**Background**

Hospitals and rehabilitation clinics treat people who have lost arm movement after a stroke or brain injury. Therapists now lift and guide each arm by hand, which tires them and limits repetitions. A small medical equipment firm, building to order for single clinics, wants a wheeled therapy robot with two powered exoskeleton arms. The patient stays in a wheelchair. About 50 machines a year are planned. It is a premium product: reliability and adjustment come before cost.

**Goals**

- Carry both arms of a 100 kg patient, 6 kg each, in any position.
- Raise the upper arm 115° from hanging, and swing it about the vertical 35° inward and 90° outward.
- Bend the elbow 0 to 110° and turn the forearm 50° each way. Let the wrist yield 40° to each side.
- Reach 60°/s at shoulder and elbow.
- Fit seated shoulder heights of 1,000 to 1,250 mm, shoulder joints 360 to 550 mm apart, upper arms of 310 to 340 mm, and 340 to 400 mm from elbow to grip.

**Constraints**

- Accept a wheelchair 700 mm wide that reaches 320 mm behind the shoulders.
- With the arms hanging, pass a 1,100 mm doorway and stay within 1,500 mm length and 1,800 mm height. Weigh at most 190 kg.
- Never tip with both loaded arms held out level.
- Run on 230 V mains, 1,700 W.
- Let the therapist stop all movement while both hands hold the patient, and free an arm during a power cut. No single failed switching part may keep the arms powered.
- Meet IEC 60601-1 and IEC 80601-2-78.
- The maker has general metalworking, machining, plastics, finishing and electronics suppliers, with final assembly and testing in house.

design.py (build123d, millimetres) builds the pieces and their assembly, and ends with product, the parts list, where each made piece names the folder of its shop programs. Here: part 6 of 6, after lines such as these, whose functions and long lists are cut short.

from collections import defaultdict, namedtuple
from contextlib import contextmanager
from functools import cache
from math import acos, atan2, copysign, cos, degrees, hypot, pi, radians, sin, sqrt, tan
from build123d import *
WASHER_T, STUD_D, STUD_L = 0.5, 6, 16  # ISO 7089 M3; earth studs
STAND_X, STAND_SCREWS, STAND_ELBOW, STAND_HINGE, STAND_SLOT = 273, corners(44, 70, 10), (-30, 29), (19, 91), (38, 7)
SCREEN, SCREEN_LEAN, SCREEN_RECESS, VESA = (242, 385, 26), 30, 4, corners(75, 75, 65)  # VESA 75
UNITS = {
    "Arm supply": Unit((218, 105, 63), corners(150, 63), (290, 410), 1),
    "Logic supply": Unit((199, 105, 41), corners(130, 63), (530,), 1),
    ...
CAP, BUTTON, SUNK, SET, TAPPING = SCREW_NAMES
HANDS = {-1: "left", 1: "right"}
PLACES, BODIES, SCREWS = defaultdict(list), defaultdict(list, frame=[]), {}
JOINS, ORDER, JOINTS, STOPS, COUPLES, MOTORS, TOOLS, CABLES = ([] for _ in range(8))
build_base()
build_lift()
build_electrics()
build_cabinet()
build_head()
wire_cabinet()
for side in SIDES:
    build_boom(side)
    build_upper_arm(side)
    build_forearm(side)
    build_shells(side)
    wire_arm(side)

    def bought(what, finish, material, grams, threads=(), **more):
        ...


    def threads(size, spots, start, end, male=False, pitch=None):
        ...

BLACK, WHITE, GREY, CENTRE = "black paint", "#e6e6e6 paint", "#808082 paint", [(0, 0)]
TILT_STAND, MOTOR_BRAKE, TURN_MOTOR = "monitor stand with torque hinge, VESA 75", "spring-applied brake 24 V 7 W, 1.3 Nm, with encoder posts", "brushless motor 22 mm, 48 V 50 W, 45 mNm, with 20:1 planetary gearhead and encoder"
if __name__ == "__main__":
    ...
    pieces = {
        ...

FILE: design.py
        "Computer": bought("fanless computer 24 V 35 W", "dark grey paint", "aluminium", 1500, threads(4, UNITS["Computer"].holes, 0, 6)),
        "DIN rail": bought("top-hat rail EN 60715, 35 x 7.5", "zinc steel", "steel", 80),
        "Safety relay": bought("two-channel safety relay 24 V with manual reset and feedback loop", "#d8b400 plastic", "PA6 V0", 190),
        "Contactor": bought("contactor, coil 24 V, two poles 48 V 40 A, with mirror and auxiliary contacts", "grey plastic", "PA6 V0", 230),
        "Terminal block": bought("fused terminal block, 20 ways on two levels, 40 A", "grey plastic", "PA6 V0", 120),
        "Mains inlet": bought("mains inlet IEC 60320 C14, 230 V 10 A, with filter", "black plastic", "PA6 V0", 60),
        "Mains breaker": bought("two-pole mains switch with thermal circuit breaker in place of fuses, 230 V 10 A, snap-in", "black plastic", "PA6 V0", 30),
        "Fan": bought("fan 24 V 2 W, 80 x 25, with guard", "black plastic", "PBT-GF30", 90),
        "Stop button": bought("emergency stop button 22 mm, head 40, two break contacts 24 V 3 A", "#c0181c plastic", "PA6", 45, threads(22, CENTRE, 0, -14, True, 1)),
        "Stop socket": bought("round panel socket, thread M16 x 1, four poles, 24 V 3 A, with sealing cap", "black plastic", "PA6", 15, threads(16, CENTRE, 0, -12, True, 1)),
        "Push button": bought("push button 16 mm, 24 V 5 A", "stainless steel", "stainless steel 304", 15, threads(16, CENTRE, 0, -12, True, 1)),
        "Release button": bought("push button 16 mm, short, 24 V 3 A", "stainless steel", "stainless steel 304", 12, threads(16, CENTRE, 0, -12, True, 1)),
        "Panel nut M22": bought("panel nut M22 x 1", "zinc steel", "brass", 8, threads(22, CENTRE, 0, 4, False, 1)),
        "Panel nut M16": bought("panel nut M16 x 1", "zinc steel", "brass", 5, threads(16, CENTRE, 0, 4, False, 1)),
        "Stand": bought(TILT_STAND, "aluminium", "aluminium", 420, threads(5, STAND_SCREWS, 0, 10)),
        "Stand head": bought(TILT_STAND, "dark grey paint", "steel", 260),
        "Screen": bought("touchscreen 15.6 inch, 24 V 15 W", "black plastic", "PC-ABS", 2200, threads(4, VESA, 0, 8)),
        "Handle grip": bought("handle grip for 20 bar, 32 x 72", "black rubber", "rubber EPDM", 40),
        "Deck grommet": bought("grommet for a 30 hole in 3 plate", "black rubber", "rubber EPDM", 4),
        "Wall grommet": bought("grommet for a 30 hole in 1.5 sheet", "black rubber", "rubber EPDM", 3),
        "Tube grommet": bought("grommet for a 12 hole in a 2.5 wall", "black rubber", "rubber EPDM", 1),
        "Conduit grommet": bought("grommet for 22 conduit, 26 hole in a 2.5 wall", "black rubber", "rubber EPDM", 2),
        "Trunk bush": bought("flanged cable bush, 24 hole, 60 long", "black plastic", "PA6", 9),
        "Standoff M3x12": {"bought": "STANDOFF M3x12"},
        "Clinch nut M3": {"bought": "CLINCH M3"},
        "Washer M3": {"bought": "ISO7089 M3"},
        "Nut M3": {"bought": "ISO4032 M3"},
        "Clinch nut M4": {"bought": "CLINCH M4"},
        "Clinch nut M5": {"bought": "CLINCH M5"},
        "Clinch nut M6": {"bought": "CLINCH M6"},
        "Earth stud M6x16": {"bought": "STUD M6x16"},
        "Weld stud M6x16": bought("weld stud M6 x 16, ISO 13918, aluminium", "aluminium", "aluminium", 1.2, threads(STUD_D, CENTRE, 0, STUD_L, True)),
        "Nut M6": {"bought": "ISO4032 M6"},
        "Lock nut M8": {"bought": "ISO7040 M8"},
        "Lock nut M10": {"bought": "ISO7040 M10"},
        **{name: {"bought": f"{standard} {'M' * (standard != TAPPING)}{size}x{length}"} for name, (standard, size, length) in SCREWS.items()},
    }

    def both_arms(**angles):
        return {f"{hand} {name}": angle for hand in HANDS.values() for name, angle in angles.items()}

    product = {
        "name": "G-Arm upper-limb rehabilitation robot",
        "yearly": 50,
        "pieces": pieces,
        "bodies": BODIES,
        "joins": JOINS,
        "joints": JOINTS,
        "stops": STOPS,
        "couples": COUPLES,
        # At 100:1 and 75% the motors give 40, 55 and 22 Nm to swing, raise and elbow, under the reducers' 40, 67 and 24 Nm.
        # The boards limit the peaks: 10 A for swing and raise, and 7 A for the elbow's reducer. The turn has 184:1 at 70%.
        # The controller keeps raise + 1.2 x elbow under 95, which leaves 25 mm from ring and hand to the swing drive at every setting of the lengths.
        # It keeps the outward swing under 60 + raise, so that a hanging arm is not twisted, and under 105 wherever raise is over 105, so that
        # the arm's shells stay 25 mm from boom and crossbar. Until the therapist enters a forearm of 335 or longer, it keeps the elbow under 25,
        # so that the ring stays off the cuff. From the widths and the angles that it reads, with both lengths taken at their longest, it keeps
        # the two arms 50 mm apart. The swing's two hard stops are set to the patient and to the width.
        "drives": MOTORS,
        "tools": TOOLS,
        # 230 V, 7.4 A: filter inlet > two-pole 10 A breaker > 1800 VA isolation transformer > three supplies, 1500 W in all (8 and 6 mm cables).
        # Earth: inlet > its own stud on the plate; from a second stud to the cabinet, the left pod, both service panels and the rear door.
        # 48 V, 25 A: both arm supplies > first contactor > second contactor > 40 A terminals > power trunk (10 mm, two 23 A contacts a pole)
        #   > junction board > 6.3 A fuse > a 5 mm bus cable to each drive board, which makes its own 24, 12, 5 and 3.3 V.
        #   The braking resistor lies on the terminals.
        # 24 V, 12.5 A: logic supply > terminals > controller board, computer with screen, safety relay, lift, fans and the battery's charger.
        # Swing, raise, elbow: the joint's drive board feeds the stator (4.5 mm, two contacts a phase) and the brake, and reads the output's
        #   read head and both limit switches (2.5 mm each); its own chip reads the shaft magnet's absolute angle. The swing's board also reads
        #   the width, the shoulder's the cuff's force sensor, and the elbow's the read head of the forearm turn (2.5 mm each).
        # Torque off, on each drive board and beside its processor: 11.5 A in any phase (1.2 Nm, under the brake's 1.3), 10 ms without the
        #   processor's pulse, the opening of a limit switch, or the release sets a latch that shuts the bridge and lets the brake fall.
        #   Only the 48 V coming back, by the reset button, clears it. A switch that is open then does not set it again, so the joint backs off.
        # Forearm turn: the second board in the elbow drum feeds the motor and reads its encoder (through the beam), the shelf's force sensor,
        #   the grip and the finger contacts (3.5 and 4 mm, under the forearm). The last two use the limit switches' inputs: the grip's 0 to 5 V
        #   is always a low to the gate there, so that neither can set the latch.
        # Controller board: lift actuator (H-bridge, 3 A, 6 mm), both fans (two wires each), the up and down buttons, the computer, and a CAN bus
        #   to each arm (signal trunk, 6 mm). The safety edge under the junction box is in series with the down button, and a gate passes
        #   each way of the lift only while its button is closed, whatever the processor asks. The power and pause buttons go to the computer.
        # Console stop, foot stop, the floor stop on its plug-in lead, and the controller's watchdog relay: in series in both channels of the safety relay (24 V and 0 V from the
        #   terminals, 4 mm), which drops both contactors, so that the brakes fall, and opens the feed of the lift's bridge. The watchdog falls
        #   if the controller hangs, loses the computer or a bus, or hears of a tripped drive or too much force at a cuff or hand.
        #   The reset button restores the relay only if both mirror contacts have closed. The second contactor's auxiliary contact turns
        #   the arm supplies on, so the poles close on no voltage.
        # Release, 24 V, 1.3 A an arm, with or without mains: battery > signal trunk > junction board > the button on that arm's elbow drum,
        #   while it is held (3 mm) > that arm's bus cables > its three brakes. The same line shorts each motor through three diodes and a
        #   transistor, with no processor, so a loaded arm sinks at about 15 degrees a second into the hand that holds the button.
        # Air: in at the pods' lower vents, through the cabinet's slots, past the supplies, and out by the fans and the upper vents.
        "cables": CABLES,
        "order": ORDER,
        "show": [
            {"move": {"lift": -80}, "seconds": 1},
            {"move": both_arms(elbow=-65, turn=55) | {"left raise": 75, "right raise": 75}, "seconds": 1.5},
            {"move": both_arms(swing=-60, elbow=-20, turn=-55), "seconds": 1.5},
            {"move": both_arms(swing=5, elbow=30, turn=0) | {"left raise": 45, "right raise": 45}, "seconds": 1.2},
            {"move": both_arms(swing=0, elbow=0) | {"left raise": 0, "right raise": 0, "lift": 0}, "seconds": 1.2},
        ],
        "spec": {"grams": 147000, "volts": 230, "watts": 1700},
    }
